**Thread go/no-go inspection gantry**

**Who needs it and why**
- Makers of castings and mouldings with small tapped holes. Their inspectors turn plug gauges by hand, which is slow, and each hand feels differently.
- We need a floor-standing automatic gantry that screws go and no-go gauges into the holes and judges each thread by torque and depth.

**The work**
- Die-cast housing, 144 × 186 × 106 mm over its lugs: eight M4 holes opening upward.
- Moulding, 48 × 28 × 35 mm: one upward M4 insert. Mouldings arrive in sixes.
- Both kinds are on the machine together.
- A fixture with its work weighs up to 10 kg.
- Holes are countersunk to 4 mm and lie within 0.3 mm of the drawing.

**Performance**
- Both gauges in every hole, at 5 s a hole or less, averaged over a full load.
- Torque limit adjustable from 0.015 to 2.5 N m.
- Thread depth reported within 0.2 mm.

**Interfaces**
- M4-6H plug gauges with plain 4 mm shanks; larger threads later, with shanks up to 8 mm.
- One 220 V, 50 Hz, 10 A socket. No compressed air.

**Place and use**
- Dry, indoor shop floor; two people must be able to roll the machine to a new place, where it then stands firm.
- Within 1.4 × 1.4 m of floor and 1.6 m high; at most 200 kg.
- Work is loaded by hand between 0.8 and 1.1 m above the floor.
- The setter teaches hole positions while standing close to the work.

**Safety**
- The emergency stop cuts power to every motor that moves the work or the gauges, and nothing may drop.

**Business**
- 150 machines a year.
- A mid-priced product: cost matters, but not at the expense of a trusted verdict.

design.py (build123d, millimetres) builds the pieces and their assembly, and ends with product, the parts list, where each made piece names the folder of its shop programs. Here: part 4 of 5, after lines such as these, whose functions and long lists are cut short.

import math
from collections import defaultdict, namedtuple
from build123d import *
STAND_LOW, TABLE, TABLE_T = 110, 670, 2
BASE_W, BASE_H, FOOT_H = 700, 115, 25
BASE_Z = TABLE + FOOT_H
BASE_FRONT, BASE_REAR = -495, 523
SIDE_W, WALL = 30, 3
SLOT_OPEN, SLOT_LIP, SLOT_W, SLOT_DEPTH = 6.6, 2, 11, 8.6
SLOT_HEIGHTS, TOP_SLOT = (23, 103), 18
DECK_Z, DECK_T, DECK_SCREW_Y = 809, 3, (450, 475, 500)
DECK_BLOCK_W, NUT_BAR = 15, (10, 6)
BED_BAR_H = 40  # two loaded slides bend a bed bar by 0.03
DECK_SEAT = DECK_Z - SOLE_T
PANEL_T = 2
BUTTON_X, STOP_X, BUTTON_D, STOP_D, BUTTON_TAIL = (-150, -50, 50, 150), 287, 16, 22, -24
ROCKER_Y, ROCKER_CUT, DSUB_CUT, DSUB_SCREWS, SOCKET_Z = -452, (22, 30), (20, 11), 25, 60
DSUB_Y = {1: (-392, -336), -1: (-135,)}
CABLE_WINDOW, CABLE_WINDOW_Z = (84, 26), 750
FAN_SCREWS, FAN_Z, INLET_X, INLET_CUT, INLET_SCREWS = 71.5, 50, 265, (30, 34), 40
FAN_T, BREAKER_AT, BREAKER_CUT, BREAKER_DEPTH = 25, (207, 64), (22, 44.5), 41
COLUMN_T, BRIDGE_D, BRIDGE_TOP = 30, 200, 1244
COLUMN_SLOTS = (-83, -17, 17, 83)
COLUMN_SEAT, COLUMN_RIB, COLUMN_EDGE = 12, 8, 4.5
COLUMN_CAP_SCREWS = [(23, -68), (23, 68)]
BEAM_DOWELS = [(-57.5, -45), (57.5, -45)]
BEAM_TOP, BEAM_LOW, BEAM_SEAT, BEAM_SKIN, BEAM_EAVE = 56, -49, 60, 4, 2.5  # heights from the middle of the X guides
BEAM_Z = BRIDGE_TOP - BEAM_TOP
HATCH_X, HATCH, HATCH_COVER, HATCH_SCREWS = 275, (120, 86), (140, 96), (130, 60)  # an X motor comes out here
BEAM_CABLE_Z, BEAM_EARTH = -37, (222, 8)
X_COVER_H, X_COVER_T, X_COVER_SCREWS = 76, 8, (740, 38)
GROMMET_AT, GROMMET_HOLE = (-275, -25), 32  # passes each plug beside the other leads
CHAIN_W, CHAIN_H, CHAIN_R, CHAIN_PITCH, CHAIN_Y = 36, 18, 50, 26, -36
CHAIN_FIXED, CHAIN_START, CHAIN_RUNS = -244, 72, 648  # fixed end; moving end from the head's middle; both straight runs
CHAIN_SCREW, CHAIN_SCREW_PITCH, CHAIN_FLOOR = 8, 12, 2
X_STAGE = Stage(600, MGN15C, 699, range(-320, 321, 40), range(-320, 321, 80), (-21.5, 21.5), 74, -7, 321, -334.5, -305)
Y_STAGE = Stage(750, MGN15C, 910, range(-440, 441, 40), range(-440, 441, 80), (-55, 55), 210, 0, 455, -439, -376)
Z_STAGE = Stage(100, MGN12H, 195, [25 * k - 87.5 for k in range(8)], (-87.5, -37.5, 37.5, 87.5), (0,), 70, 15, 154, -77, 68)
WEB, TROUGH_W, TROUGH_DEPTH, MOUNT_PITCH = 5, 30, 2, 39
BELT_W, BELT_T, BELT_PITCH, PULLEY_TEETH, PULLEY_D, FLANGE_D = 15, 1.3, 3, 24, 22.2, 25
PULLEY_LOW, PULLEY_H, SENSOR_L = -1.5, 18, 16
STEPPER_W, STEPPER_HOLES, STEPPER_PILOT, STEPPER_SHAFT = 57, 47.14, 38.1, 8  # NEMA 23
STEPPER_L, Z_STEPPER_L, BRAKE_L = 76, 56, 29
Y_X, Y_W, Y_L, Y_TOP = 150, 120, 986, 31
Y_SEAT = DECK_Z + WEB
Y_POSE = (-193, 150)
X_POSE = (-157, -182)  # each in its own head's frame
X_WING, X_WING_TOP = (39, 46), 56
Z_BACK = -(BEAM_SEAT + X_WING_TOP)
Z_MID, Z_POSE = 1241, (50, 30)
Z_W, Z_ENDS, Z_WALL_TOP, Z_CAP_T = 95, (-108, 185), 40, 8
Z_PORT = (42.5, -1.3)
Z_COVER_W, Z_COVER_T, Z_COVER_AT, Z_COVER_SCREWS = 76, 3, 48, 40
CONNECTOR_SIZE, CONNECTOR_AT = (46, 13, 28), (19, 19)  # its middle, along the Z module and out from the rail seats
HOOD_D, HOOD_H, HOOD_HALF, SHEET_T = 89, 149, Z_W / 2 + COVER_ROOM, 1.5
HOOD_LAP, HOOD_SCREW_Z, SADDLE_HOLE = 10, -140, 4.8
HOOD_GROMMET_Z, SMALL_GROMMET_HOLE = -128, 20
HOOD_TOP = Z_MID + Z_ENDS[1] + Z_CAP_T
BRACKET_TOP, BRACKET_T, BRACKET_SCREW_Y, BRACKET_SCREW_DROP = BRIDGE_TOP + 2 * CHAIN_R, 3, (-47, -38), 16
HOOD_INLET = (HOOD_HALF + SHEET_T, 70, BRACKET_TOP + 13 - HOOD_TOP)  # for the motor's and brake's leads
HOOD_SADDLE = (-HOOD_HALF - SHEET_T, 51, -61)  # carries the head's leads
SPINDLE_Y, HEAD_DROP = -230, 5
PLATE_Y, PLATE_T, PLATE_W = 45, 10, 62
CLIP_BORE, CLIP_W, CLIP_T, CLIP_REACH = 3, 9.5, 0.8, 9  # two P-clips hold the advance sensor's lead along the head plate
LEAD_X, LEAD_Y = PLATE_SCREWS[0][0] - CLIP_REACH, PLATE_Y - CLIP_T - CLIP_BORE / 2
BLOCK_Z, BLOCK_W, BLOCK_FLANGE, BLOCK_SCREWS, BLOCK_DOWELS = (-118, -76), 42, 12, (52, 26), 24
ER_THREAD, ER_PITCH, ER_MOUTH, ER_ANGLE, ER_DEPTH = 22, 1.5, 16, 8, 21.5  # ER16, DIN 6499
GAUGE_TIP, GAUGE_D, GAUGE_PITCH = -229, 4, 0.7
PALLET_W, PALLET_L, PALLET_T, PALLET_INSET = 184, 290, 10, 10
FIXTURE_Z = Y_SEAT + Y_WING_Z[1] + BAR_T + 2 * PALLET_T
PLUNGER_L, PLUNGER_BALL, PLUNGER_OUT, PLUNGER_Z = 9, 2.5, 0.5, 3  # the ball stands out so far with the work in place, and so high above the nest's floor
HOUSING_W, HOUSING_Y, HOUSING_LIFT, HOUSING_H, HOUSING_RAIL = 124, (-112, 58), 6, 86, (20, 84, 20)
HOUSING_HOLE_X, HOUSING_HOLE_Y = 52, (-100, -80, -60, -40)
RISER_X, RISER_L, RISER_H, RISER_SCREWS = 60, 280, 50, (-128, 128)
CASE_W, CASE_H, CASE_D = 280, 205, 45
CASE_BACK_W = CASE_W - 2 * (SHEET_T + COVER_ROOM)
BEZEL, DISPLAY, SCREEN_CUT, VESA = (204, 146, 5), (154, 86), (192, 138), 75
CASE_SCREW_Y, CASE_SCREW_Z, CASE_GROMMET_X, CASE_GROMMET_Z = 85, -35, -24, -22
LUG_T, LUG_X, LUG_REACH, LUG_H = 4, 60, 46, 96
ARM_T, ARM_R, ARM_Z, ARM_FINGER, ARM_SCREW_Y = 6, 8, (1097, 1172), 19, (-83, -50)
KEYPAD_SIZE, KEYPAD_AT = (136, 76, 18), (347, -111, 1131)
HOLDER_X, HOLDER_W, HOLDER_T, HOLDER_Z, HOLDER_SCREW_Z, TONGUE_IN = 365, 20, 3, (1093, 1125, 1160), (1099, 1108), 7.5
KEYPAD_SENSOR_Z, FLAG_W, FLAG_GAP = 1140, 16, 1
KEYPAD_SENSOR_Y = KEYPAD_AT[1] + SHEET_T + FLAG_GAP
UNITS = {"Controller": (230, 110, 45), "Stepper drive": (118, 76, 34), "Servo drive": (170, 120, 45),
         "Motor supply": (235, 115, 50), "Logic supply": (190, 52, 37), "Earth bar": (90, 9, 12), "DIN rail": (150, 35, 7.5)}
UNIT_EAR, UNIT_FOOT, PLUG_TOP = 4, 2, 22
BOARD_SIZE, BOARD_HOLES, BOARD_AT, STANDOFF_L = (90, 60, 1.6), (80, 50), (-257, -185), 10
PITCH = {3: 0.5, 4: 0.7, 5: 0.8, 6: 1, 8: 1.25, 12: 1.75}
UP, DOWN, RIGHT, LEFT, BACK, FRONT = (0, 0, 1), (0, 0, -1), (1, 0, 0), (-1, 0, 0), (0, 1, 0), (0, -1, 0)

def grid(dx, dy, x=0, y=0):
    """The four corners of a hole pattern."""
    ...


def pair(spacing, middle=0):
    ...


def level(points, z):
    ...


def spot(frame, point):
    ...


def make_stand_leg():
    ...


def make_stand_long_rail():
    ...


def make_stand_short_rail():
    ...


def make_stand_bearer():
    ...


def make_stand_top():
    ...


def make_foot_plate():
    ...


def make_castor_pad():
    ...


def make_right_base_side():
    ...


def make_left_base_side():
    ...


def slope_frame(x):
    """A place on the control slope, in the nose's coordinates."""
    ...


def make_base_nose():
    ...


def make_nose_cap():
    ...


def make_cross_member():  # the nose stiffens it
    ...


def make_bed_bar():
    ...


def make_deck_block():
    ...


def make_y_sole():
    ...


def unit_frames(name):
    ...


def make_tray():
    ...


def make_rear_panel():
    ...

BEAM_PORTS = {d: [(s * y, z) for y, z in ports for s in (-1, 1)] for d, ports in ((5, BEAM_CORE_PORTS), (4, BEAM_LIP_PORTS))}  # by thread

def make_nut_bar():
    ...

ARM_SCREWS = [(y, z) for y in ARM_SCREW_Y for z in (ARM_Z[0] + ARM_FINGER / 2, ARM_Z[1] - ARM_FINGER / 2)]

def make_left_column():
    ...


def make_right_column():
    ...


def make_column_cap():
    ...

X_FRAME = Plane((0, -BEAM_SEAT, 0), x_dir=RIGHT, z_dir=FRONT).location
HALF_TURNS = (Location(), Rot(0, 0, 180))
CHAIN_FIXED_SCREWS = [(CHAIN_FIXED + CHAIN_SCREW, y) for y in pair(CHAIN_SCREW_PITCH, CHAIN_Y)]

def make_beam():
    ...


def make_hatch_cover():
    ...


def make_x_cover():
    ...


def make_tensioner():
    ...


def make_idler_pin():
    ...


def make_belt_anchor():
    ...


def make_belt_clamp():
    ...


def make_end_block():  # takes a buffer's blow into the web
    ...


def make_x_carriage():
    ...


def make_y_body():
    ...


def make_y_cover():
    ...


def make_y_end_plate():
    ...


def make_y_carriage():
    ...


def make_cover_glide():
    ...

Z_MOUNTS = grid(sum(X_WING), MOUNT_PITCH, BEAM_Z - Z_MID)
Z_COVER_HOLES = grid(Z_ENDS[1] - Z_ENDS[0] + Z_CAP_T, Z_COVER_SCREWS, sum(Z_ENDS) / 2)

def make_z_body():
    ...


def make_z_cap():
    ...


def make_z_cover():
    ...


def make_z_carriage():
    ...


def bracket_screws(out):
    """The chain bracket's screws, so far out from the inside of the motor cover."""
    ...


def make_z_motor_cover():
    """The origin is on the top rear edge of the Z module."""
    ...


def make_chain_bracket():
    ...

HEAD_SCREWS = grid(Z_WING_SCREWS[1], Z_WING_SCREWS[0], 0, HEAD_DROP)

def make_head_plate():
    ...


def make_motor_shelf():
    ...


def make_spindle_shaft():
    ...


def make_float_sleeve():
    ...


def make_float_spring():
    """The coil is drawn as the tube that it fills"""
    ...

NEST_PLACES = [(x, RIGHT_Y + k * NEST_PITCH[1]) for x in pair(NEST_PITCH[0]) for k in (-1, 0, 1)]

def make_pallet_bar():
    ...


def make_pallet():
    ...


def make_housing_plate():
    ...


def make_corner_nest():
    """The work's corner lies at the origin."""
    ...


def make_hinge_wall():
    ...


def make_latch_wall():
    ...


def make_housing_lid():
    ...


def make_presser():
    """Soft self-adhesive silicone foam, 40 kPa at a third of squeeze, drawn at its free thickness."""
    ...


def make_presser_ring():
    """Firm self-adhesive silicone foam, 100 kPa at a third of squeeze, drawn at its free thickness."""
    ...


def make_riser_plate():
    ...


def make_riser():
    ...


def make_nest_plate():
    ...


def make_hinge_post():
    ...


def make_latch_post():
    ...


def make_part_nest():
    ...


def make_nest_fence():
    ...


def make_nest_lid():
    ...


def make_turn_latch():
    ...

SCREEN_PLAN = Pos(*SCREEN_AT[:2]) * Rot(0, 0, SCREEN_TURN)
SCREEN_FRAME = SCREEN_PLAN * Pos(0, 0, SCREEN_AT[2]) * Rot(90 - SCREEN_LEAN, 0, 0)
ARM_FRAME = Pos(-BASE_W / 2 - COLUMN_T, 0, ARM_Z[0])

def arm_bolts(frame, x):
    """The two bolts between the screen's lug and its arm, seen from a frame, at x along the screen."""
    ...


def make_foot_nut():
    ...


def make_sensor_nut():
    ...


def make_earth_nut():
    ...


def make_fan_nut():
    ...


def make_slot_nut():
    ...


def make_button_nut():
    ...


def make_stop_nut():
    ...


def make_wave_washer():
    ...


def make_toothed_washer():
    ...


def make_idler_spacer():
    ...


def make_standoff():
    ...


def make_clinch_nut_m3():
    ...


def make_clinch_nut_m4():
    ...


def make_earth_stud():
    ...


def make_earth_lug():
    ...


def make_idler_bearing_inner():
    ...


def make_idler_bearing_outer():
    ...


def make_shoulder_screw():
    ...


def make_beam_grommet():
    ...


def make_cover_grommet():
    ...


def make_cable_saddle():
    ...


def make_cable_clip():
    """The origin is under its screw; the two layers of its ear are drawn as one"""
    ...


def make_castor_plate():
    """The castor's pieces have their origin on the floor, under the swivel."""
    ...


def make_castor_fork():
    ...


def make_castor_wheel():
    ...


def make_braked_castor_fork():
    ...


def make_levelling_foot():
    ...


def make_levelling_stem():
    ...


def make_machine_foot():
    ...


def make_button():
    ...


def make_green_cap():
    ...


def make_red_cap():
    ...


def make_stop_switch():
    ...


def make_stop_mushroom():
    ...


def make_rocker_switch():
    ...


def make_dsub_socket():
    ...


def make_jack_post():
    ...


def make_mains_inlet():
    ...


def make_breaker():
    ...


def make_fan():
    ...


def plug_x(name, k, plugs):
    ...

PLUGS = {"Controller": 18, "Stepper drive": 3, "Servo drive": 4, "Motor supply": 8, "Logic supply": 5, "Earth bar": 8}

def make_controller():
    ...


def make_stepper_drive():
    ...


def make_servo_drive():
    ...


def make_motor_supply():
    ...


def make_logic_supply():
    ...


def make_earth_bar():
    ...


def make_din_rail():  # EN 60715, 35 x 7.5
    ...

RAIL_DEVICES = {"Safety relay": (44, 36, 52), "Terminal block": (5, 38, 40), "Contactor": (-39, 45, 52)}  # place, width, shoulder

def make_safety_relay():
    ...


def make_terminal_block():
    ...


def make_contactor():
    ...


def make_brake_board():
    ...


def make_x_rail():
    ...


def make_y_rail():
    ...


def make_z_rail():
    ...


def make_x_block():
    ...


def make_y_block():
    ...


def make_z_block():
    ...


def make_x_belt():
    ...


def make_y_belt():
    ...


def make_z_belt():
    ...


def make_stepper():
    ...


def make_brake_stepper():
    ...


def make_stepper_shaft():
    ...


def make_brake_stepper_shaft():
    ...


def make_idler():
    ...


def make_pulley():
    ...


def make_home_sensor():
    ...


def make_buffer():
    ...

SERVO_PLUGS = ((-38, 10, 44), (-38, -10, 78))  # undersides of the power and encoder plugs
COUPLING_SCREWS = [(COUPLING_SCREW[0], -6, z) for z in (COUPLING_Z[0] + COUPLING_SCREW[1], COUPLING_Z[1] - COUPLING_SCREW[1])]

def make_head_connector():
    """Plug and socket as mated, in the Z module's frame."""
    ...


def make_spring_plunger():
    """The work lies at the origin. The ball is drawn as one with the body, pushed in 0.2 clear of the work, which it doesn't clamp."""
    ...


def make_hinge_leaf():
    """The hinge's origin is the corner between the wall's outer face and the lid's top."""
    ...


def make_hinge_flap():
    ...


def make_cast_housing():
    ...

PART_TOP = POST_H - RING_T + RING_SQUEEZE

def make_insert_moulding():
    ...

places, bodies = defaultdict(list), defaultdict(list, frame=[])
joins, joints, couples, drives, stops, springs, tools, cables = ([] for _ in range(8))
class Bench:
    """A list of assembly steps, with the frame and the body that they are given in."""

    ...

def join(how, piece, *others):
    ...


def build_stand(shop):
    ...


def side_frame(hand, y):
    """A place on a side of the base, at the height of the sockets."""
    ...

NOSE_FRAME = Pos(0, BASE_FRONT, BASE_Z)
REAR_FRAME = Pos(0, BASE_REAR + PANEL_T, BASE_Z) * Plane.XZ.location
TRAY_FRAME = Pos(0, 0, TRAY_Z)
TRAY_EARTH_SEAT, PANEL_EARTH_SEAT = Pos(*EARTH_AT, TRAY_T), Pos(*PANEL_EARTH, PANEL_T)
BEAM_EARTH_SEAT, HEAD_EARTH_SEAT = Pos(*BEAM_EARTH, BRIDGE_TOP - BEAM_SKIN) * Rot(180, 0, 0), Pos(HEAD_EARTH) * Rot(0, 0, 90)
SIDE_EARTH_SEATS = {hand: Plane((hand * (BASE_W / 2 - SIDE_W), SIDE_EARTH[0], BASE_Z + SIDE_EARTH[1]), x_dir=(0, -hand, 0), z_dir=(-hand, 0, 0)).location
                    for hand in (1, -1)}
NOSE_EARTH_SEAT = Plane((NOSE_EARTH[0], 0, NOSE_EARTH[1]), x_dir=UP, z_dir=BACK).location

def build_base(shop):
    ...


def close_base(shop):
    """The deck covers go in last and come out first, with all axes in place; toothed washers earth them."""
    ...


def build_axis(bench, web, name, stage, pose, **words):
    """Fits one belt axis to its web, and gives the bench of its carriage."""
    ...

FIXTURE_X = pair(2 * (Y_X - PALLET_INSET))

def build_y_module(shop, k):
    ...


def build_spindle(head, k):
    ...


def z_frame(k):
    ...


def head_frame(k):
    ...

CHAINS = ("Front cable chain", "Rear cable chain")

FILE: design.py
def build_z_module(shop, k):
    tower = shop.at(z_frame(k), f"X{k + 1} carriage")
    module = tower.aside()
    slide = build_axis(module, module.put("Z body"), f"Z{k + 1}", Z_STAGE, Z_POSE[k])
    tower.fit(f"Z{k + 1} module", module, UP, 120)
    tower.screw("Button screw M4x16", level(Z_MOUNTS, 0))
    tower.put("Z cap", Plane.YZ.offset(Z_ENDS[0] - Z_CAP_T).location, LEFT)
    tower.put("Z cap", Plane.YZ.offset(Z_ENDS[1]).location, RIGHT)
    upright = shop.at(HALF_TURNS[k] * Pos(X_POSE[k], 0), tower.body)
    hood = upright.aside(Pos(0, Z_BACK, HOOD_TOP))
    shell = hood.put("Z motor cover")
    hood.clinch(3, shell, bracket_screws(0), LEFT)
    hood.screw("Cover grommet", [(0, HOOD_D, HOOD_GROMMET_Z)], BACK)
    hood.screw("Cover grommet", [HOOD_INLET], RIGHT)
    join("snap", hood.put("Cable saddle", Plane(HOOD_SADDLE, x_dir=UP, z_dir=LEFT).location, LEFT), shell)
    hood.put("Chain bracket", Pos(HOOD_HALF + SHEET_T, CHAIN_Y - Z_BACK, BRACKET_TOP - HOOD_TOP), RIGHT)
    hood.screw("Button screw M3x6", bracket_screws(SHEET_T + BRACKET_T), RIGHT)
    upright.fit(f"Z{k + 1} motor cover", hood, BACK, 110)
    for s in (-1, 1):
        tower.screw("Button screw M3x6", [(HOOD_TOP + HOOD_SCREW_Z - Z_MID, s * (HOOD_HALF + SHEET_T), Z_PORT[1])], (0, s, 0))
    for x, way in ((Z_ENDS[0] - Z_CAP_T, LEFT), (Z_ENDS[1] + Z_CAP_T + SHEET_T, RIGHT)):
        tower.screw("Button screw M3x16", [(x, y, Z_PORT[1]) for y in pair(2 * Z_PORT[0])], way)
    tower.put("Z cover", Pos(0, 0, Z_COVER_AT))
    tower.screw("Button screw M3x10", level(Z_COVER_HOLES, Z_COVER_AT + Z_COVER_T))
    tower.put("Head connector", way=BACK)
    tower.screw("Button screw M3x6", [(x, Z_W / 2 + SHEET_T, Z_PORT[1]) for x in pair(14, CONNECTOR_AT[0])], BACK)
    mount = shop.at(head_frame(k), slide.body)
    head = mount.aside()
    build_spindle(head, k)
    mount.fit(f"head {k + 1}", head, FRONT)
    mount.screw("Cap screw M4x12", [(x, PLATE_Y + 4.5, z) for x, z in HEAD_SCREWS], FRONT)

def build_bridge(shop):
    bridge = shop.aside()
    beam = bridge.at(Pos(0, 0, BEAM_Z))
    web = beam.put("Beam")
    for k, turn in enumerate(HALF_TURNS):
        # The drag chain rolls on hinged links; it is drawn as one piece that flexes
        build_axis(beam.at(turn * X_FRAME), web, f"X{k + 1}", X_STAGE, X_POSE[k], flexes=f"{CHAINS[k]}-1")
        beam.at(turn).put("Beam grommet", Pos(*GROMMET_AT, BEAM_TOP))
    bridge.at(BEAM_EARTH_SEAT).earth("Button screw M4x6")
    for piece, turn in zip(("Right column", "Left column"), HALF_TURNS):
        side = bridge.at(turn * Pos(BASE_W / 2, 0))
        side.dowel("4x16", web, [(0, y, BEAM_Z + z) for y, z in BEAM_DOWELS], RIGHT, 11)
        upright = side.aside()
        upright.put(piece, Pos(0, 0, BASE_Z))
        seats = [Plane((0, y, BEAM_Z + sum(X_WING) / 2), x_dir=UP, z_dir=LEFT).location for y in (COLUMN_SLOTS[0], COLUMN_SLOTS[-1])]
        upright.several("Slot nut", seats)
        upright.several("Buffer", seats, LEFT)  # its steel foot spans the slot, and the carriage's end meets its whole face
        side.fit(piece.lower(), upright, RIGHT)
        for d, ports in BEAM_PORTS.items():
            side.screw(f"Button screw M{d}x40", [(COLUMN_T, y, BEAM_Z + z) for y, z in ports], RIGHT, 50)
        side.put("Column cap", Pos(0, 0, BRIDGE_TOP))
        side.screw("Button screw M3x8", level(COLUMN_CAP_SCREWS, BRIDGE_TOP + PANEL_T))
    shop.fit("bridge", bridge, UP, 340)
    for turn in HALF_TURNS:
        shop.at(turn).screw("Cap screw M6x20", [(BASE_W / 2 + COLUMN_SEAT, y, BASE_Z + z) for y in COLUMN_SLOTS for z in SLOT_HEIGHTS], RIGHT)
        face = shop.at(turn * Pos(0, -BRIDGE_D / 2, BEAM_Z) * Plane.XZ.location)
        face.put("X cover")
        face.screw("Sunk screw M4x12", level(grid(*X_COVER_SCREWS), X_COVER_T))
        hatch = shop.at(turn * Pos(HATCH_X, 0, BEAM_Z + BEAM_LOW - PANEL_T))
        hatch.put("Hatch cover", way=DOWN)
        hatch.screw("Button screw M3x6", level(grid(*HATCH_SCREWS), 0), DOWN)
    for k in range(2):
        build_z_module(shop, k)
    for k, turn in enumerate(HALF_TURNS):
        top = shop.at(turn)
        top.put(CHAINS[k], Pos(0, CHAIN_Y, BRIDGE_TOP), RIGHT, 150)
        top.screw("Button screw M3x6", level(CHAIN_FIXED_SCREWS, BRIDGE_TOP + CHAIN_FLOOR))
        moving_end = [(X_POSE[k] + CHAIN_START + CHAIN_SCREW, y, BRACKET_TOP + CHAIN_FLOOR) for y in pair(CHAIN_SCREW_PITCH, CHAIN_Y)]
        top.at(body=f"X{k + 1} carriage").screw("Button screw M3x6", moving_end)


KEYPAD_FRAME = Pos(KEYPAD_AT) * Plane.XZ.location


def build_controls(shop):
    shop.put("Screen arm", ARM_FRAME, LEFT)
    shop.screw("Cap screw M5x12", [(-BASE_W / 2 - COLUMN_T - ARM_T, y, z) for y, z in ARM_SCREWS], LEFT)
    screen = shop.aside(SCREEN_FRAME)
    screen.put("Screen case")
    screen.screw("Cover grommet", [(CASE_GROMMET_X, -CASE_H / 2, CASE_GROMMET_Z)], FRONT)
    screen.step([screen.copy("Touchscreen"), screen.copy("Display")])
    back = screen.aside()
    sheet = back.put("Screen back")
    for s in (-1, 1):
        back.clinch(3, sheet, [(s * (CASE_BACK_W / 2 - SHEET_T), y, CASE_SCREW_Z) for y in pair(2 * CASE_SCREW_Y)], (-s, 0, 0))
    screen.fit("screen back", back, DOWN)
    for s in (-1, 1):
        screen.screw("Button screw M3x6", [(s * CASE_W / 2, y, CASE_SCREW_Z) for y in pair(2 * CASE_SCREW_Y)], (s, 0, 0))
    screen.put("Screen lug", way=DOWN)
    screen.screw("Cap screw M4x12", level(grid(VESA, VESA), -CASE_D - LUG_T), DOWN)
    plan = shop.at(SCREEN_PLAN)
    plan.fit("screen", screen, FRONT)
    plan.screw("Cap screw M6x10", arm_bolts(SCREEN_PLAN, LUG_X), LEFT)
    sensor = shop.aside(Plane((HOLDER_X, KEYPAD_SENSOR_Y, KEYPAD_SENSOR_Z), x_dir=RIGHT, z_dir=FRONT).location)
    sensor.put("Keypad sensor")
    sensor.put("Sensor nut", Pos(0, 0, KEYPAD_SENSOR_Y + BRIDGE_D / 2))
    shop.fit("keypad sensor", sensor, FRONT)
    shop.put("Keypad holder", Pos(HOLDER_X, -BRIDGE_D / 2, HOLDER_Z[0]), FRONT)
    shop.screw("Button screw M3x8", [(HOLDER_X, -BRIDGE_D / 2 - HOLDER_T, z) for z in HOLDER_SCREW_Z], FRONT)
    pendant = shop.aside(KEYPAD_FRAME, "pendant")
    keypad, *_ = pendant.step([pendant.copy(piece) for piece in ("Keypad", "Keypad keys", "Keypad lamps")])
    flag = pendant.put("Keypad flag", Pos(HOLDER_X - KEYPAD_AT[0], KEYPAD_SENSOR_Z - KEYPAD_AT[2], -SHEET_T), DOWN)
    join("glue", flag, keypad)  # two-part epoxy
    shop.fit("keypad", pendant, UP, 80)
    # The parked keypad lies in X1's way from x = 231. While the sensor sees its steel flag, or the sensor's lead is broken,
    # the controller ends X1 at 215, past the outermost hole at 176; with the keypad lifted off X1 has all 600
    shop.joint("pendant", "slide", "pendant", (HOLDER_X, KEYPAD_AT[1] - TONGUE_IN, KEYPAD_AT[2]), range=[0, 70], loose=True)
    for hand, ys in DSUB_Y.items():
        shop.at(side_frame(hand, ys[0])).put("Dsub plug")


def build_machine():
    shop = Bench()
    build_stand(shop)
    build_base(shop)
    for k in range(2):
        build_y_module(shop, k)
    build_bridge(shop)
    build_controls(shop)
    close_base(shop)
    return shop.steps


def copies(piece, shape):
    return [place * shape for place in places[piece]]


# ---------------------------------------------------------------- wiring
MAINS, MOTOR, ENCODER, DC, SIGNAL, CORE = 6, 5.5, 5, 4, 3, 2  # cable diameters; all but CORE and the green earth wires have several cores
UNDER_BARS = DECK_SEAT - BED_BAR_H - 6  # the height at which leads pass the bed bars


def cable(d, *corners, finish="black rubber"):
    """A cable through corners, each rounded. A body's name in the list takes over the corners that follow it."""
    body, route = "frame", []
    for corner in corners:
        if isinstance(corner, str):
            body = corner
        else:
            route.append((body, Vector(corner)))
    legs = [b - a for (_, a), (_, b) in zip(route, route[1:])]
    ways = [leg.normalized() for leg in legs]
    wanted = [0, *(3.5 * d * math.tan(math.radians(a.get_angle(b)) / 2) + 1 for a, b in zip(ways, ways[1:])), 0]
    share = [min(1, 0.95 * leg.length / max(a + b, 1)) for leg, a, b in zip(legs, wanted, wanted[1:])]
    through = [(*route[0], ways[0])]
    for k, (body, corner) in enumerate(route[1:-1], 1):
        reach = wanted[k] * min(share[k - 1], share[k])
        through += [(body, corner - ways[k - 1] * reach, ways[k - 1]), (body, corner + ways[k] * reach, ways[k])]
    through.append((*route[-1], ways[-1]))
    cables.append({"d": d, "finish": finish, "through": [[b, [round(v, 1) for v in p], [round(v, 3) for v in w]] for b, p, w in through]})


def plug(name, copy, k, side=1):
    """The top of a tray unit's k-th terminal plug."""
    return spot(TRAY_FRAME * unit_frames(name)[copy], (plug_x(name, k, PLUGS[name]), side * (UNITS[name][1] / 2 - 7), PLUG_TOP))


def terminal(name, x, side):
    place, _, shoulder = RAIL_DEVICES[name]
    return spot(TRAY_FRAME * unit_frames("DIN rail")[0], (place + x, 32 * side, shoulder))


BOARD_PLUGS = {"supply": (-26, -22), "inputs": (22, -22), "brake 1": (-20, 22), "brake 2": (20, 22)}


def board_plug(name):
    return spot(TRAY_FRAME * Pos(*BOARD_AT, STANDOFF_L), (*BOARD_PLUGS[name], BOARD_SIZE[2]))


def above(point, z):
    return point[0], point[1], z


def link(d, start, end, z, *between, finish="grey rubber"):
    """A lead inside the base: up from one terminal, across at height z, and down to the other"""
    cable(d, start, above(start, z), *level(between, z), above(end, z), end, finish=finish)


def trunk(d, start, end, x, z, **finish):
    """A link that runs along the base at x, under a Y module."""
    link(d, start, end, z, (x, start[1]), (x, end[1]), **finish)


def port(hand, k):
    """The controller's k-th plug from the front, on its left (-1) or right (1)."""
    return plug("Controller", 0, k, -hand)


def lug(seat):
    return spot(seat, (0, 12, 4.5))


def earth_way(k):
    """The earth bar takes one wire in each terminal."""
    return spot(TRAY_FRAME * unit_frames("Earth bar")[0], (plug_x("Earth bar", k, PLUGS["Earth bar"]), 0, UNITS["Earth bar"][2] - 2))


def wire_earth():
    inlet, fan_z, green = BASE_REAR + PANEL_T - 42, BASE_Z + FAN_Z, {"finish": "green rubber"}
    right, left = (lug(SIDE_EARTH_SEATS[hand]) for hand in (1, -1))
    panel, nose, rail = lug(REAR_FRAME * PANEL_EARTH_SEAT), lug(NOSE_FRAME * NOSE_EARTH_SEAT), terminal("Terminal block", -15, 1)
    routes = [(725, (-309, 440, 725), (-309, -235, 725), (-295, *left[1:]), left),
              (728, above(tray := lug(TRAY_FRAME * TRAY_EARTH_SEAT), 728), tray),
              (panel[2], (panel[0], 495, panel[2]), panel),
              (fan_z, (INLET_X - 8, 465, fan_z), (INLET_X - 8, inlet, fan_z)),
              (757, (298, 340, 757), (298, -110, 757), above(rail, 768), rail),
              (742, (302, 340, 742), (302, -260, 742), (nose[0], -440, nose[2]), nose),
              (right[2], (309, 400, right[2]), (309, -235, right[2]), (295, *right[1:]), right)]
    for k, (z, *corners) in enumerate(routes):
        cable(SIGNAL, earth_way(k), above(earth_way(k), z), *corners, **green)


def wire_stop_circuit():
    red, grey = ({"finish": f"{colour} rubber"} for colour in ("red", "grey"))
    status, first, second, reset, feed, brakes, coil = (terminal("Safety relay", x, -1) for x in range(15, -16, -5))
    link(DC, plug("Logic supply", 0, 2), feed, 792, (-90, -350), (-90, feed[1]), **red)
    link(DC, coil, terminal("Contactor", 20, -1), 790, **red)
    link(SIGNAL, status, port(1, 2), 772)
    power_good = plug("Motor supply", 0, 7)
    cable(DC, brakes, above(brakes, 774), (140, brakes[1], UNDER_BARS), (130, 122, UNDER_BARS), (-75, 122, UNDER_BARS), (-75, 320, UNDER_BARS),
          above(power_good, UNDER_BARS), power_good, **red)
    trunk(DC, spot(Pos(0, 6), power_good), board_plug("supply"), -196, 750, **red)
    for x, end, z in ((STOP_X + 3, first, 776), (STOP_X - 3, second, 780), (BUTTON_X[-1] + 2, reset, 784)):  # a two-core lead for each contact
        seat = NOSE_FRAME * slope_frame(x)
        cable(SIGNAL, spot(seat, (0, 0, BUTTON_TAIL)), spot(seat, (0, 0, -54)), (x, -478, 753), (x, -425, 744), (205, -300, z), above(end, z), end, **grey)


def wire_base():
    inlet, breaker, rocker = BASE_REAR + PANEL_T - 42, BASE_REAR + PANEL_T - BREAKER_DEPTH, spot(side_frame(1, ROCKER_Y), (0, 0, -24))
    fan_z, breaker_x, (load_z, line_z) = BASE_Z + FAN_Z, BREAKER_AT[0], pair(20, BASE_Z + BREAKER_AT[1])
    brown, red, grey, white = ({"finish": f"{colour} rubber"} for colour in ("brown", "red", "grey", "white"))
    # Inlet, breaker and rocker switch take fully insulated push-on receptacles.
    cable(MAINS, (INLET_X + 6, inlet, fan_z), (INLET_X + 6, 455, fan_z), (breaker_x, 455, line_z), (breaker_x, breaker, line_z), **brown)
    cable(MAINS, (breaker_x, breaker, load_z), (200, 440, load_z), (200, ROCKER_Y, load_z), (270, ROCKER_Y, 762), above(rocker, 762), **brown)
    feed = terminal("Terminal block", 15, 1)
    cable(MAINS, above(rocker, 748), (feed[0], ROCKER_Y, 748), (feed[0], -300, 748), (feed[0], -262, 782), above(feed, 782), feed, **brown)
    link(MAINS, terminal("Terminal block", 8, 1), terminal("Contactor", 2, 1), 780, **brown)
    trunk(MAINS, terminal("Terminal block", -6, -1), plug("Logic supply", 0, 0), -186, 779, **brown)
    link(MAINS, terminal("Contactor", 13, -1), plug("Servo drive", 0, 3), 779, (55, -139), **brown)
    for x, lane, end, between in ((0, 108, plug("Servo drive", 1, 3), [(108, 40), (-55, 40)]), (-15, 118, plug("Motor supply", 0, 0), [(118, 163)])):
        start = terminal("Contactor", x, -1)
        cable(MAINS, start, above(start, 782), *level([(lane, start[1]), *between], UNDER_BARS), above(end, 772), end, **brown)
    for drive, way in enumerate((3, 4, 1, 2, 5, 6)):
        hand, row = (-1, 1)[drive % 2], (way - 1) // 2
        link(DC, plug("Motor supply", 0, way), plug("Stepper drive", drive, 1), 760, **red)
        trunk(DC, port(hand, 13 + row), plug("Stepper drive", drive, 0), hand * (156 - 8 * row), 744)
    for drive, hand in enumerate((1, -1)):
        link(DC, port(hand, 17), plug("Servo drive", drive, 2), 756)
    link(DC, plug("Logic supply", 0, 4), port(-1, 2), 743, **red)
    link(DC, port(-1, 7), board_plug("inputs"), 750)
    for dx, colour in ((-1.5, red), (1.5, grey)):
        source, z = spot(Pos(0, dx), plug("Logic supply", 0, 3)), UNDER_BARS
        cable(CORE, source, above(source, z), (-170 - dx, source[1], z), (-170 - dx, 360, z), (-30, 420, z + dx), (dx, 470, fan_z), (dx, BASE_REAR - FAN_T, fan_z), **colour)
    for x, hand, way in zip(BUTTON_X, (-1, -1, 1, 1), (1, 0, 0, 1)):
        for dx, colour in ((-2.2, red), (0, white), (2.2, grey))[:2 if x == BUTTON_X[-1] else 3]:  # common, lamp, contact
            seat, end = NOSE_FRAME * slope_frame(x + dx), spot(Pos(dx, 0), port(hand, way))
            cable(CORE, spot(seat, (0, 0, BUTTON_TAIL)), spot(seat, (0, 0, -56)), (x + dx, -470, 750 + dx), above(end, 750 + dx), end, **colour)
    for hand, ys in DSUB_Y.items():
        for y, way in zip(ys, (4, 6)):
            start, end = spot(side_frame(hand, y), (0, 0, -SIDE_W - 4)), port(hand, way)
            cable(SIGNAL, start, (hand * 130, y, start[2]), above(end, start[2]), end, **grey)
    for k, hand in enumerate((-1, 1)):
        x, start, end = hand * Y_X, plug("Stepper drive", 4 + k, 2), port(hand, 3)
        socket = (x, Y_STAGE.motor - STEPPER_W / 2 - 9, DECK_Z - STEPPER_L + 5.5)
        cable(MOTOR, start, above(start, 752), (x, start[1], 752), (x, socket[1] - 12, socket[2]), socket)
        cable(SIGNAL, (x, Y_STAGE.sensor, Y_SEAT - SENSOR_L), (x, Y_STAGE.sensor, 764), above(end, 764), end)


def wire_head(k):
    """The leads that climb one column: those of head k, and the motor lead of the other head's X axis."""
    turn, head_x, lift = HALF_TURNS[k], X_POSE[k], Z_MID + Z_POSE[k] - HEAD_DROP
    x_body, z_body, hand, loop = f"X{k + 1} carriage", f"Z{k + 1} carriage", (-1, 1)[k], Z_MID - 36
    riser, low, floor = -BASE_W / 2 - 22.5, CABLE_WINDOW_Z - 4, BEAM_Z + BEAM_CABLE_Z
    lower, upper, bend = BRIDGE_TOP + CHAIN_H / 2, BRACKET_TOP + CHAIN_H / 2, (CHAIN_RUNS + head_x + CHAIN_START + CHAIN_FIXED) / 2

    def fixed(*points):
        return [spot(turn, p) for p in points]

    def carried(*points):
        return [spot(turn * Pos(head_x, 0), p) for p in points]

    def climb(start, y, z=UNDER_BARS - 5):
        return [start, above(start, z), *fixed((-262, y, z), (-300, y, low), (riser, y, low), (riser, y, floor))]

    def to_head(start, lane, offset, y, z=UNDER_BARS - 5):
        gx, gy = GROMMET_AT[0] + offset[0], GROMMET_AT[1] + offset[1]
        arc = [(bend + CHAIN_R * math.sin(n * math.pi / 6), y, lower + CHAIN_R * (1 - math.cos(n * math.pi / 6))) for n in range(7)]
        return [*climb(start, lane, z), *fixed((-255, lane, floor), (gx - 3, gy, BRIDGE_TOP - 24), (gx - 2, gy, lower + 7), (CHAIN_FIXED - 2, y, lower), *arc[:3]),
                x_body, *fixed(*arc[3:])]

    def connector(pole, end):
        """One of the three leads, at the head connector's top (1) or bottom (-1)."""
        return -(Z_W + CONNECTOR_SIZE[1]) / 2, Z_BACK - WEB - CONNECTOR_AT[1] - 8 * pole, Z_MID + CONNECTOR_AT[0] + end * CONNECTOR_SIZE[0] / 2

    def round_hood(y, z, pole):
        end = connector(pole, 1)
        return carried((CHAIN_START - 5, y, upper), (48, -19, upper + 4), (10, -19, z), (-62, -19, z), (-59, end[1] + 12, z), above(end, end[2] + 20), end)

    def hanging(pole, z):
        start = connector(pole, -1)
        return carried(start, above(start, z), (-53, SPINDLE_Y + PLATE_Y, z))

    socket = (-X_STAGE.motor + STEPPER_W / 2 + 9, BEAM_SEAT - WEB - STEPPER_L + 5.5, BEAM_Z)
    cable(MOTOR, *climb(plug("Stepper drive", k, 2), socket[1]), *fixed((-225, socket[1], floor), (-225, socket[1], BEAM_Z), socket))
    cable(SIGNAL, *climb(port(hand, 9), -26, UNDER_BARS),
          *fixed((X_STAGE.sensor, -26, floor), (X_STAGE.sensor, -26, BEAM_Z), (X_STAGE.sensor, SENSOR_L - BEAM_SEAT, BEAM_Z)))
    motor_y, brake_y, sensor_z = Z_BACK + Z_STEPPER_L - 5.5, Z_BACK + Z_STEPPER_L + BRAKE_L - 5, Z_MID + Z_STAGE.sensor
    cable(MOTOR, *to_head(plug("Stepper drive", 2 + k, 2), 0, (-1, -6), -47.5), *carried((68, -47.5, upper), (42, -47.5, upper + 4), (20, motor_y, upper + 4), (8, motor_y, upper + 4)))
    cable(SIGNAL, *to_head(board_plug(f"brake {k + 1}"), 7, (5, -4), -43, UNDER_BARS), *carried((68, -43, upper), (36, -43, upper + 4), (18, brake_y, upper + 4), (5, brake_y, upper + 4)))
    cable(SIGNAL, *to_head(port(hand, 10), 13, (6, 0), -38.5, UNDER_BARS),
          *carried((CHAIN_START - 4, -38.5, upper), (54, -14, upper - 4), (24, -10, upper - 26), (0, -9, sensor_z - 2), (0, Z_BACK - WEB + SENSOR_L, sensor_z)))
    # The head's own leads hang in a loop from the connector, close in to pass the screen, and slacken as the head goes down.
    sensor_z, behind = lift + BLOCK_Z[0] - 3, SPINDLE_Y + 38
    clipped = [(LEAD_X, SPINDLE_Y + LEAD_Y, lift + z) for z in (50, BLOCK_Z[1] - 6)]
    cable(SIGNAL, *to_head(port(hand, 11), 19, (5, 4), -35, UNDER_BARS), *round_hood(-35, 1366, 1))
    cable(SIGNAL, x_body, *hanging(1, loop + 7), *carried((-49, behind - 16, loop + 7)), z_body,
          *carried((-49, behind - 16, lift + 50), *clipped, (-37, SPINDLE_Y + 17, sensor_z), (-7, SPINDLE_Y + 17, sensor_z)))
    for d, way, lane, offset, y, z in ((ENCODER, 1, 26, (-5, 0), -30.5, 1372), (MAINS, 0, 34, (-1, 6), -24.5, 1379)):
        px, py, pz = SERVO_PLUGS[way]
        swing, sag = [(-56, SPINDLE_Y + py, lift + 48)] * way, loop - 7 * way
        cable(d, *to_head(plug("Servo drive", k, way), lane, offset, y), *round_hood(y, z, -way))
        cable(d, x_body, *hanging(-way, sag), *carried(((px - 2, -50)[way], SPINDLE_Y + py, sag)), z_body, *carried(*swing, (px, SPINDLE_Y + py, lift + pz)))
    px, py, pz = SERVO_PLUGS[0]
    end = spot(HEAD_EARTH_SEAT, (0, 16, 2.5))
    cable(SIGNAL, z_body, *[spot(head_frame(k), p) for p in ((px - 3, py + 7, pz + 5), (px - 4, *end[1:]), end)], finish="green rubber")
    if hand > 0:
        end = lug(BEAM_EARTH_SEAT)
        cable(SIGNAL, *climb(earth_way(7), -32, 748), (end[0] + 20, 32, floor), above(end, floor), end, finish="green rubber")
        cable(SIGNAL, *climb(port(hand, 8), 39, UNDER_BARS)[:-1], (-riser, -39, KEYPAD_SENSOR_Z - 60), (HOLDER_X, -39, KEYPAD_SENSOR_Z),
              (HOLDER_X, KEYPAD_SENSOR_Y + SENSOR_L, KEYPAD_SENSOR_Z))


def wire_controls():
    table, socket_z = TABLE + ENCODER / 2 + 0.5, BASE_Z + SOCKET_Z
    y = DSUB_Y[-1][0]
    cable(ENCODER, spot(SCREEN_FRAME, (CASE_GROMMET_X, -SCREEN_CUT[1] / 2, CASE_GROMMET_Z)), spot(SCREEN_FRAME, (CASE_GROMMET_X, -150, CASE_GROMMET_Z)),
          (-512, -258, 950), (-568, -215, 847), (-572, -200, 800), (-618, -168, 742), (-478, -117, table), (-456, -104, 755), (-450, -115, 868), (-408, y, 838),
          (-426, y, socket_z), spot(side_frame(-1, y), (0, 0, 54)))
    y, gland = DSUB_Y[1][0], spot(KEYPAD_FRAME, (0, KEYPAD_SIZE[1] / 2 + 16, KEYPAD_SIZE[2] / 2))
    cable(ENCODER, "pendant", gland, above(gland, BRIDGE_TOP + 12), "frame", (366, -75, BRIDGE_TOP + 7), (378, -55, BRIDGE_TOP + 5), (378, 55, BRIDGE_TOP + 5),
          (362, 122, BRIDGE_TOP + 16), (360, 122, 1100),
          (344, 110, 900), (362, 112, 815), (366, 116, table), (382, -20, table), (358, -120, table), (390, -265, 722), (420, -360, 742), (424, y, socket_z), spot(side_frame(1, y), (0, 0, 54)))


# ---------------------------------------------------------------- the test cycle
HOUSING_HOLE = (0, HOUSING_HOLE_X, HOUSING_HOLE_Y[0], HOUSING_LIFT + HOUSING_H + HOUSING_RAIL[2])  # slide, x, y, height
INSERT_HOLE = (1, *NEST_PLACES[0], RISER_H + PALLET_T + PART_TOP)
PRELOAD = 3  # Z goes so far past touch, so that the quill can follow the thread both ways
ENTRY_RPM = 240  # the drive's torque limit judges the thread; at this speed a dead jam winds the M4 gauge up to 1 N m at most


def gauging(holes):
    """Both heads go to their holes. The go gauge runs in ten turns; a good thread refuses the no-go gauge, whose quill takes up its two turns of feed."""
    over, touch, loaded, screwed, lifted = {}, {}, {}, {}, {}
    for k, ((slide, x, y, z), turns, entered) in enumerate(zip(holes, (10, 2), (10, 0))):
        tip, lift, spindle, quill = spot(head_frame(k), (0, 0, GAUGE_TIP)), f"Z{k + 1}", f"spindle {k + 1}", f"float {k + 1}"
        drop = FIXTURE_Z + z - tip[2]
        over |= {f"X{k + 1}": FIXTURE_X[slide] + x - tip[0], f"Y{slide + 1}": tip[1] - y - Y_POSE[slide]}
        touch |= {lift: drop, quill: 0}
        loaded |= {lift: drop - PRELOAD, quill: PRELOAD, spindle: 0}
        screwed |= {lift: drop - PRELOAD - turns * GAUGE_PITCH, quill: PRELOAD + (turns - entered) * GAUGE_PITCH, spindle: 360 * turns}
        lifted[lift] = Z_STAGE.travel / 2 - Z_POSE[k]
    return [{"move": over, "seconds": 1.2}, {"move": touch, "seconds": 0.4}, {"move": loaded, "seconds": 0.15},
            {"move": screwed, "seconds": 10 * 60 / ENTRY_RPM, "steady": True}, {"move": loaded, "seconds": 0.5, "steady": True},
            {"move": touch, "seconds": 0.15}, {"move": lifted, "seconds": 0.3}, {"move": dict.fromkeys(over, 0), "seconds": 1.2}]


# ---------------------------------------------------------------- list of pieces
PROFILE, PLATE, SHEET_AL = "aluminium 6063-T6", "aluminium 6061-T6", "aluminium 5052-H32"
SILVER, BLACK, WHITE, GREY = "#d3d3d8 anodised aluminium", "#26262c anodised aluminium", "#e8e5e2 paint", "#d4d5e2 paint"
MADE = {
    ("mild steel S235", WHITE): ["Stand leg", "Stand long rail", "Stand short rail", "Stand bearer", "Stand top", "Foot plate", "Castor pad"],
    (PROFILE, SILVER): ["Right base side", "Left base side", "Base nose", "Right column", "Left column", "Beam", "X cover", "Y body", "Y cover", "Z body"],
    (PLATE, SILVER): ["Cross member", "Deck block", "X carriage", "Y carriage", "Z carriage", "End block", "Z cap", "Head plate", "Motor shelf", "Bearing block", "Turn latch"],
    (SHEET_AL, SILVER): ["Column cap", "Hatch cover", "Z cover"],
    (PLATE, BLACK): ["Pallet bar", "Pallet", "Housing plate", "Hinge wall", "Latch wall", "Riser plate", "Riser", "Nest plate", "Hinge post", "Latch post"],
    ("steel DC01", GREY): ["Rear panel", "Z motor cover", "Screen case", "Screen back"],
    ("mild steel S235", GREY): ["Side deck", "Middle deck", "Y sole", "Chain bracket", "Screen lug", "Screen arm", "Keypad holder"],
    ("galvanised steel DX51D", "zinc steel"): ["Tray"],
    ("mild steel S235", "zinc steel"): ["Bed bar", "Nut bar", "Tensioner", "Belt anchor", "Keypad flag"],
    ("stainless steel 304", "stainless steel"): ["Nose cap", "Y end plate", "Belt clamp"],
    ("steel C45", "steel"): ["Idler pin", "Bearing spacer"],
    ("stainless steel 420", "stainless steel"): ["Spindle shaft", "Quill", "Float sleeve", "Shaft collar", "Inner spacer"],
    ("spring steel", "steel"): ["Float spring"],
    ("acetal (POM)", "black plastic"): ["Corner nest", "Part nest", "Nest fence", "Cover glide"],
    ("acrylic", "clear"): ["Housing lid", "Nest lid"],
    ("foam", "#6b3226 rubber"): ["Presser"],
    ("foam", "white rubber"): ["Presser ring"],
    ("FR4", "green plastic"): ["Brake board"],
}
SCREW_STANDARDS = {"Cap screw": "ISO4762", "Button screw": "ISO7380", "Sunk screw": "ISO10642", "Set screw": "ISO4026", "Dowel": "ISO2338"}


def threads(male, d, points, z0, z1, pitch=None):
    return [{"male": male, "d": d, "pitch": pitch or PITCH[d], "from": [x, y, z0], "to": [x, y, z1]} for x, y in points]


def bought(name, finish, material, grams=None, **words):
    return {"bought": name, "finish": finish, "material": material, **({"grams": grams} if grams else {}), **words}


def piece_list():
    middle, bright, dark = [(0, 0)], ("stainless steel", "steel"), ("black plastic", "PA6")
    castor, foot = "swivel castor 75 mm, plate 94 x 64, 100 kg", "levelling foot 80 x M12"
    button, stop = "lit push button 16 mm, 24 V", "emergency stop button 22 mm, two NC contacts, twist release"
    plain, braked = "stepper motor 57 x 76, 2 N m, 4 A, tapped flange", "stepper motor 57 x 56, 1.2 N m, 3 A, tapped flange, with 24 V power-off brake of 2 N m"
    servo, hinge = "AC servo motor 60 mm, 400 W, 220 V, 17-bit encoder", "butt hinge 32 mm with 105 degree stop"
    screen, keypad = "touchscreen 7 inch, 24 V 8 W", "teach keypad, 24 keys, RS-232"
    proximity = "inductive proximity sensor M8, short body, 24 V, range 2 mm"
    pieces = {name: {"folder": name.lower().replace(" ", "_"), "material": material, "finish": finish}
              for (material, finish), names in MADE.items() for name in names}
    for name in places:
        kind, _, size = name.rpartition(" ")
        if kind in SCREW_STANDARDS:
            pieces[name] = {"bought": f"{SCREW_STANDARDS[kind]} {size}", "finish": "stainless steel"}
    for kind, stage, size, per_metre in (("X", X_STAGE, "MGN15C", 1060), ("Y", Y_STAGE, "MGN15C", 1060), ("Z", Z_STAGE, "MGN12H", 650)):
        name, guide = f"linear ball guide {size} x {stage.rail_l}", stage.guide
        pieces[f"{kind} rail"] = bought(name, *bright, round(per_metre * stage.rail_l / 1000))
        pieces[f"{kind} block"] = bought(name, *bright, 55, threads=threads(False, 3, grid(*guide.holes), guide.height, guide.height - guide.thread_depth))
        pieces[f"{kind} belt"] = bought(f"timing belt HTD {2 * (stage.motor - stage.idler) + PULLEY_TEETH * BELT_PITCH:.0f}-3M-15", "black rubber", "rubber")
    standard = {"Foot nut": "ISO4032 M12", "Sensor nut": "ISO4035 M8x1", "Earth nut": "ISO4032 M4", "Fan nut": "ISO4032 M4", "Wave washer": "DIN137 M6",
                "Clinch nut M3": "CLINCH M3", "Clinch nut M4": "CLINCH M4",
                "Standoff": f"STANDOFF M3x{STANDOFF_L}", "Earth stud": "STUD M4x12", "Idler bearing inner": "BEARING 688",
                "Idler bearing outer": "BEARING 688", "Spindle bearing inner": "BEARING 6902", "Spindle bearing outer": "BEARING 6902"}
    return pieces | {name: {"bought": size} for name, size in standard.items()} | {
        "Castor plate": bought(castor, "zinc steel", "steel", 180),
        "Castor fork": bought(castor, "zinc steel", "steel", 260),
        "Castor wheel": bought(castor, "#ddd3b8 plastic", "PA6", 120),
        "Braked castor fork": bought(castor, "zinc steel", "steel", 300),
        "Levelling foot": bought(foot, *dark, 110),
        "Levelling stem": bought(foot, "zinc steel", "steel", 140, threads=threads(True, 12, middle, 31, STAND_LOW + 30)),
        "Machine foot": bought("bonded rubber foot 40 x 25 with M8 stud above and M8 thread below", "black rubber", "rubber", 40,
                               threads=threads(True, 8, middle, 0, 12) + threads(False, 8, middle, -FOOT_H, 10 - FOOT_H)),
        "Button": bought(button, *bright, 16, threads=threads(True, BUTTON_D, middle, 0, -14, 1)),
        "Green cap": bought(button, "#35d0a0 plastic", "PC"),
        "Red cap": bought(button, "#e8384f plastic", "PC"),
        "Button nut": bought("panel nut M16 x 1", *bright, threads=threads(False, BUTTON_D, middle, 0, 3, 1)),
        "Stop switch": bought(stop, "#e8a850 plastic", "PA6", 30, threads=threads(True, STOP_D, middle, 0, -14, 1)),
        "Stop mushroom": bought(stop, "#e0405a plastic", "PA6", 12),
        "Stop nut": bought("panel nut M22 x 1", *bright, threads=threads(False, STOP_D, middle, 0, 3, 1)),
        "Rocker switch": bought("snap-in rocker switch, two-pole, 250 V 16 A", *dark, 18),
        "Dsub socket": bought("D-sub 9 panel socket, moulded", "stainless steel", "PVC", 14),
        "Jack post": bought("D-sub jack post M3", *bright, threads=threads(True, 3, middle, 0, -5) + threads(False, 2.5, middle, 5, 1, 0.45)),
        "Dsub plug": bought("D-sub 9 moulded plug with thumb screws", "black plastic", "PVC", 22,
                            threads=threads(True, 2.5, [(x, 0) for x in pair(DSUB_SCREWS)], 6, 2.5, 0.45)),
        "Mains inlet": bought("mains inlet IEC C14 with filter and fuse, 250 V 10 A", *dark, 70),
        "Fan": bought("fan 80 x 25, 24 V 2 W", *dark, 80),
        "Controller": bought("PLC with 8 pulse axes and 2 analogue inputs, 24 V 10 W", "dark grey plastic", "ABS", 900),
        "Stepper drive": bought("stepper driver 48 V 5.6 A", "black paint", "aluminium", 300),
        "Servo drive": bought("servo driver 220 V 400 W, 8.5 A peak", "dark grey plastic", "aluminium", 1000),
        "Motor supply": bought("power supply 220 V to 48 V, 600 W, with DC-OK contact", "aluminium", "aluminium", 1300),
        "Logic supply": bought("power supply 220 V to 24 V, 100 W", "aluminium", "aluminium", 350),
        "DIN rail": bought("DIN rail 35 x 7.5 x 150", "zinc steel", "steel"),
        "Breaker": bought("snap-in panel circuit breaker, two-pole, 250 V 10 A", *dark, 45),
        "Safety relay": bought("safety relay 24 V, two channels, monitored reset, 2 NO + 1 NC contacts 6 A", "yellow plastic", "PA6", 180),
        "Earth bar": bought("earth terminal bar, 8 screw terminals", "brass", "brass"),
        "Terminal block": bought("DIN terminal block L, N, PE, 250 V 24 A", "grey plastic", "PA6", 130),
        "Contactor": bought("contactor 18 A with mirror contact, 24 V coil", "grey plastic", "PA6", 330),
        "Earth lug": bought("ring terminal M4", "brass", "brass"),
        "Toothed washer": bought("toothed lock washer DIN 6798 A, M4", "zinc steel", "steel"),
        "Deck washer": bought("toothed lock washer DIN 6798 A, M5", "zinc steel", "steel"),
        "Cable saddle": bought("push-mount wire saddle for a 4.8 hole", *dark),
        "Cable clip": bought(f"nylon P-clip for a {CLIP_BORE} mm cable", *dark),
        "Beam grommet": bought(f"cable grommet {GROMMET_HOLE} x {BEAM_SKIN}", "black rubber", "rubber"),
        "Cover grommet": bought("cable grommet 20 x 1.5", "black rubber", "rubber"),
        "Stepper": bought(plain, "black paint", "steel", 1080, threads=threads(False, 4, grid(STEPPER_HOLES, STEPPER_HOLES), 0, -8)),
        "Stepper shaft": bought(plain, *bright, 24),
        "Brake stepper": bought(braked, "black paint", "steel", 1050, threads=threads(False, 4, grid(STEPPER_HOLES, STEPPER_HOLES), 0, -8)),
        "Brake stepper shaft": bought(braked, *bright, 24),
        "Pulley": bought("timing pulley HTD 3M, 24 teeth, bore 8", "aluminium", "aluminium",
                         threads=[{"male": False, "d": 4, "pitch": PITCH[4], "from": [0, 10, PULLEY_H / 2], "to": [0, 4, PULLEY_H / 2]}]),
        "Idler": bought("toothed idler pulley HTD 3M, 24 teeth, with two seats of 16", "aluminium", "aluminium"),
        "Idler spacer": bought("spacer sleeve 8.1 x 10 x 6", *bright),
        "Home sensor": bought(proximity, *bright, 5, threads=threads(True, 8, middle, 0, -SENSOR_L, 1)),
        "Keypad sensor": bought(f"{proximity}, normally closed", *bright, 5, threads=threads(True, 8, middle, 0, -SENSOR_L, 1)),
        "Slot nut": bought("T-slot nut M4 for a 6 mm slot", "zinc steel", "steel", threads=threads(False, 4, middle, -SLOT_LIP, -SLOT_LIP - NUT_BAR[1])),
        "Head connector": bought("keyed hybrid plug and socket with mounting ear, 4 power contacts 250 V 10 A and 10 signal contacts", *dark, 30),
        "Buffer": bought("urethane rubber buffer 12 x 12, 90 Shore A, 230 N/mm, on a steel foot with M4 stud", "black rubber", "rubber", threads=threads(True, 4, middle, 0, -8)),
        "Front cable chain": bought("cable drag chain 14 x 30, R50, with strain-relief end links, front", *dark, 190),
        "Rear cable chain": bought("cable drag chain 14 x 30, R50, with strain-relief end links, rear", *dark, 190),
        "Servo": bought(servo, "#303032 paint", "aluminium", 1150),
        "Servo shaft": bought(servo, *bright, 96),
        "Coupling": bought("double disc clamp coupling 40 x 48, bores 14, 6 N m", "#b0a4a6 anodised aluminium", "aluminium", 130,
                           threads=[{"male": False, "d": 4, "pitch": PITCH[4], "from": [x, 0.75, z], "to": [x, 13, z]} for x, _, z in COUPLING_SCREWS]),
        "Cross pin": bought("hardened dowel pin ISO 8734 3 x 20", "steel", "bearing steel 100Cr6"),
        "Collet": bought("spring collet ER16, 4 mm", *bright),
        "Collet nut": bought("collet nut ER16 A", "blackened steel", "steel", threads=threads(False, ER_THREAD, middle, 11.5, -2, ER_PITCH)),
        "Go gauge": bought("thread plug gauge M4-6H, go", *bright),
        "No go gauge": bought("thread plug gauge M4-6H, no-go", *bright),
        "Advance sensor": bought("inductive linear position sensor, 24 V, 0 to 10 V over 12 mm, repeats within 0.05", *dark, 6),
        "Hinge leaf": bought(hinge, *bright),
        "Hinge flap": bought(hinge, *bright),
        "Spring plunger": bought("ball spring plunger M4 x 9, stroke 0.8, 4 to 9 N, with nylon patch", *bright,
                                 threads=threads(True, 4, middle, PLUNGER_OUT + PLUNGER_L, PLUNGER_OUT)),
        "Shoulder screw": bought("shoulder screw ISO 7379 6 x 20", *bright, threads=threads(True, 5, middle, 0, -9.5)),
        "Cast housing": bought("die-cast housing under test", "#b4b2b6 paint", "aluminium", prop=True),
        "Insert moulding": bought("moulding with M4 insert under test", *dark, prop=True),
        "Touchscreen": bought(screen, "#4a4860 plastic", "ABS", 600, threads=threads(False, 4, grid(VESA, VESA), SHEET_T - CASE_D, SHEET_T - CASE_D + 9)),
        "Display": bought(screen, "#c4d0f8 plastic", "glass", 30),
        "Keypad": bought(keypad, "#666270 plastic", "ABS", 150),
        "Keypad keys": bought(keypad, "black plastic", "ABS"),
        "Keypad lamps": bought(keypad, "#b8ffe0 plastic", "PC"),
    }


if __name__ == "__main__":
    order = build_machine()
    wire_base()
    wire_earth()
    wire_stop_circuit()
    wire_head(0)
    wire_head(1)
    wire_controls()

    assembly = Compound(children=[
        *copies("Stand leg", make_stand_leg()),  # Stand leg
        *copies("Foot plate", make_foot_plate()),  # Foot plate
        *copies("Stand long rail", make_stand_long_rail()),  # Stand long rail
        *copies("Stand short rail", make_stand_short_rail()),  # Stand short rail
        *copies("Stand bearer", make_stand_bearer()),  # Stand bearer
        *copies("Castor pad", make_castor_pad()),  # Castor pad
        *copies("Stand top", make_stand_top()),  # Stand top
        *copies("Castor plate", make_castor_plate()),  # Castor plate
        *copies("Braked castor fork", make_braked_castor_fork()),  # Braked castor fork
        *copies("Castor wheel", make_castor_wheel()),  # Castor wheel
        *copies("Castor fork", make_castor_fork()),  # Castor fork
        *copies("Levelling foot", make_levelling_foot()),  # Levelling foot
        *copies("Levelling stem", make_levelling_stem()),  # Levelling stem
        *copies("Foot nut", make_foot_nut()),  # Foot nut
        *copies("Right base side", make_right_base_side()),  # Right base side

        *copies("Left base side", make_left_base_side()),  # Left base side
        *copies("Tray", make_tray()),  # Tray
        *copies("Standoff", make_standoff()),  # Standoff
        *copies("Earth stud", make_earth_stud()),  # Earth stud
        *copies("Clinch nut M4", make_clinch_nut_m4()),  # Clinch nut M4
        *copies("Machine foot", make_machine_foot()),  # Machine foot
        *copies("Cross member", make_cross_member()),  # Cross member
        *copies("Bed bar", make_bed_bar()),  # Bed bar
        *copies("Base nose", make_base_nose()),  # Base nose
        *copies("Button", make_button()),  # Button
        *copies("Green cap", make_green_cap()),  # Green cap
        *copies("Button nut", make_button_nut()),  # Button nut
        *copies("Red cap", make_red_cap()),  # Red cap
        *copies("Stop switch", make_stop_switch()),  # Stop switch
        *copies("Stop mushroom", make_stop_mushroom()),  # Stop mushroom
        *copies("Stop nut", make_stop_nut()),  # Stop nut
        *copies("Nose cap", make_nose_cap()),  # Nose cap
        *copies("Controller", make_controller()),  # Controller
        *copies("Stepper drive", make_stepper_drive()),  # Stepper drive
        *copies("Servo drive", make_servo_drive()),  # Servo drive
        *copies("Motor supply", make_motor_supply()),  # Motor supply
        *copies("Logic supply", make_logic_supply()),  # Logic supply
        *copies("DIN rail", make_din_rail()),  # DIN rail
        *copies("Earth bar", make_earth_bar()),  # Earth bar
        *copies("Safety relay", make_safety_relay()),  # Safety relay
        *copies("Breaker", make_breaker()),  # Breaker
        *copies("Terminal block", make_terminal_block()),  # Terminal block
        *copies("Contactor", make_contactor()),  # Contactor
        *copies("Brake board", make_brake_board()),  # Brake board
        *copies("Toothed washer", make_toothed_washer()),  # Toothed washer
        *copies("Earth lug", make_earth_lug()),  # Earth lug
        *copies("Earth nut", make_earth_nut()),  # Earth nut
        *copies("Rocker switch", make_rocker_switch()),  # Rocker switch
        *copies("Dsub socket", make_dsub_socket()),  # Dsub socket
        *copies("Jack post", make_jack_post()),  # Jack post
        *copies("Nut bar", make_nut_bar()),  # Nut bar
        *copies("Rear panel", make_rear_panel()),  # Rear panel
        *copies("Clinch nut M3", make_clinch_nut_m3()),  # Clinch nut M3
        *copies("Fan", make_fan()),  # Fan
        *copies("Fan nut", make_fan_nut()),  # Fan nut
        *copies("Mains inlet", make_mains_inlet()),  # Mains inlet
        *copies("Deck block", make_deck_block()),  # Deck block
        *copies("Y sole", make_y_sole()),  # Y sole
        *copies("Y body", make_y_body()),  # Y body
        *copies("Stepper", make_stepper()),  # Stepper
        *copies("Stepper shaft", make_stepper_shaft()),  # Stepper shaft
        *copies("Pulley", make_pulley()),  # Pulley
        *copies("Home sensor", make_home_sensor()),  # Home sensor
        *copies("Sensor nut", make_sensor_nut()),  # Sensor nut
        *copies("Tensioner", make_tensioner()),  # Tensioner
        *copies("Idler pin", make_idler_pin()),  # Idler pin
        *copies("Idler", make_idler()),  # Idler
        *copies("Idler bearing outer", make_idler_bearing_outer()),  # Idler bearing outer
        *copies("Idler bearing inner", make_idler_bearing_inner()),  # Idler bearing inner
        *copies("Idler spacer", make_idler_spacer()),  # Idler spacer
        *copies("Y rail", make_y_rail()),  # Y rail
        *copies("Y belt", make_y_belt()),  # Y belt
        *copies("Belt anchor", make_belt_anchor()),  # Belt anchor
        *copies("Belt clamp", make_belt_clamp()),  # Belt clamp
        *copies("Y carriage", make_y_carriage()),  # Y carriage
        *copies("Buffer", make_buffer()),  # Buffer
        *copies("Y block", make_y_block()),  # Y block
        *copies("Cover glide", make_cover_glide()),  # Cover glide
        *copies("End block", make_end_block()),  # End block
        *copies("Y cover", make_y_cover()),  # Y cover
        *copies("Y end plate", make_y_end_plate()),  # Y end plate
        *copies("Pallet bar", make_pallet_bar()),  # Pallet bar
        *copies("Pallet", make_pallet()),  # Pallet
        *copies("Housing plate", make_housing_plate()),  # Housing plate
        *copies("Hinge wall", make_hinge_wall()),  # Hinge wall
        *copies("Latch wall", make_latch_wall()),  # Latch wall
        *copies("Corner nest", make_corner_nest()),  # Corner nest
        *copies("Spring plunger", make_spring_plunger()),  # Spring plunger
        *copies("Cast housing", make_cast_housing()),  # Cast housing
        *copies("Housing lid", make_housing_lid()),  # Housing lid
        *copies("Presser", make_presser()),  # Presser
        *copies("Hinge leaf", make_hinge_leaf()),  # Hinge leaf
        *copies("Hinge flap", make_hinge_flap()),  # Hinge flap
        *copies("Turn latch", make_turn_latch()),  # Turn latch
        *copies("Wave washer", make_wave_washer()),  # Wave washer
        *copies("Shoulder screw", make_shoulder_screw()),  # Shoulder screw
        *copies("Riser plate", make_riser_plate()),  # Riser plate
        *copies("Riser", make_riser()),  # Riser
        *copies("Nest plate", make_nest_plate()),  # Nest plate
        *copies("Hinge post", make_hinge_post()),  # Hinge post
        *copies("Latch post", make_latch_post()),  # Latch post
        *copies("Part nest", make_part_nest()),  # Part nest
        *copies("Nest fence", make_nest_fence()),  # Nest fence
        *copies("Insert moulding", make_insert_moulding()),  # Insert moulding
        *copies("Nest lid", make_nest_lid()),  # Nest lid
        *copies("Presser ring", make_presser_ring()),  # Presser ring
        *copies("Beam", make_beam()),  # Beam
        *copies("X rail", make_x_rail()),  # X rail
        *copies("X belt", make_x_belt()),  # X belt
        *copies("X carriage", make_x_carriage()),  # X carriage
        *copies("X block", make_x_block()),  # X block
        *copies("Beam grommet", make_beam_grommet()),  # Beam grommet
        *copies("Right column", make_right_column()),  # Right column
        *copies("Slot nut", make_slot_nut()),  # Slot nut
        *copies("Column cap", make_column_cap()),  # Column cap
        *copies("Left column", make_left_column()),  # Left column
        *copies("X cover", make_x_cover()),  # X cover
        *copies("Hatch cover", make_hatch_cover()),  # Hatch cover
        *copies("Z body", make_z_body()),  # Z body
        *copies("Brake stepper", make_brake_stepper()),  # Brake stepper
        *copies("Brake stepper shaft", make_brake_stepper_shaft()),  # Brake stepper shaft
        *copies("Z rail", make_z_rail()),  # Z rail
        *copies("Z belt", make_z_belt()),  # Z belt
        *copies("Z carriage", make_z_carriage()),  # Z carriage
        *copies("Z block", make_z_block()),  # Z block
        *copies("Z cap", make_z_cap()),  # Z cap
        *copies("Z motor cover", make_z_motor_cover()),  # Z motor cover
        *copies("Cover grommet", make_cover_grommet()),  # Cover grommet
        *copies("Cable saddle", make_cable_saddle()),  # Cable saddle
        *copies("Chain bracket", make_chain_bracket()),  # Chain bracket
        *copies("Z cover", make_z_cover()),  # Z cover
        *copies("Head connector", make_head_connector()),  # Head connector
        *copies("Head plate", make_head_plate()),  # Head plate
        *copies("Cable clip", make_cable_clip()),  # Cable clip
        *copies("Motor shelf", make_motor_shelf()),  # Motor shelf
        *copies("Spindle shaft", make_spindle_shaft()),  # Spindle shaft
        *copies("Float spring", make_float_spring()),  # Float spring
        *copies("Float sleeve", make_float_sleeve()),  # Float sleeve
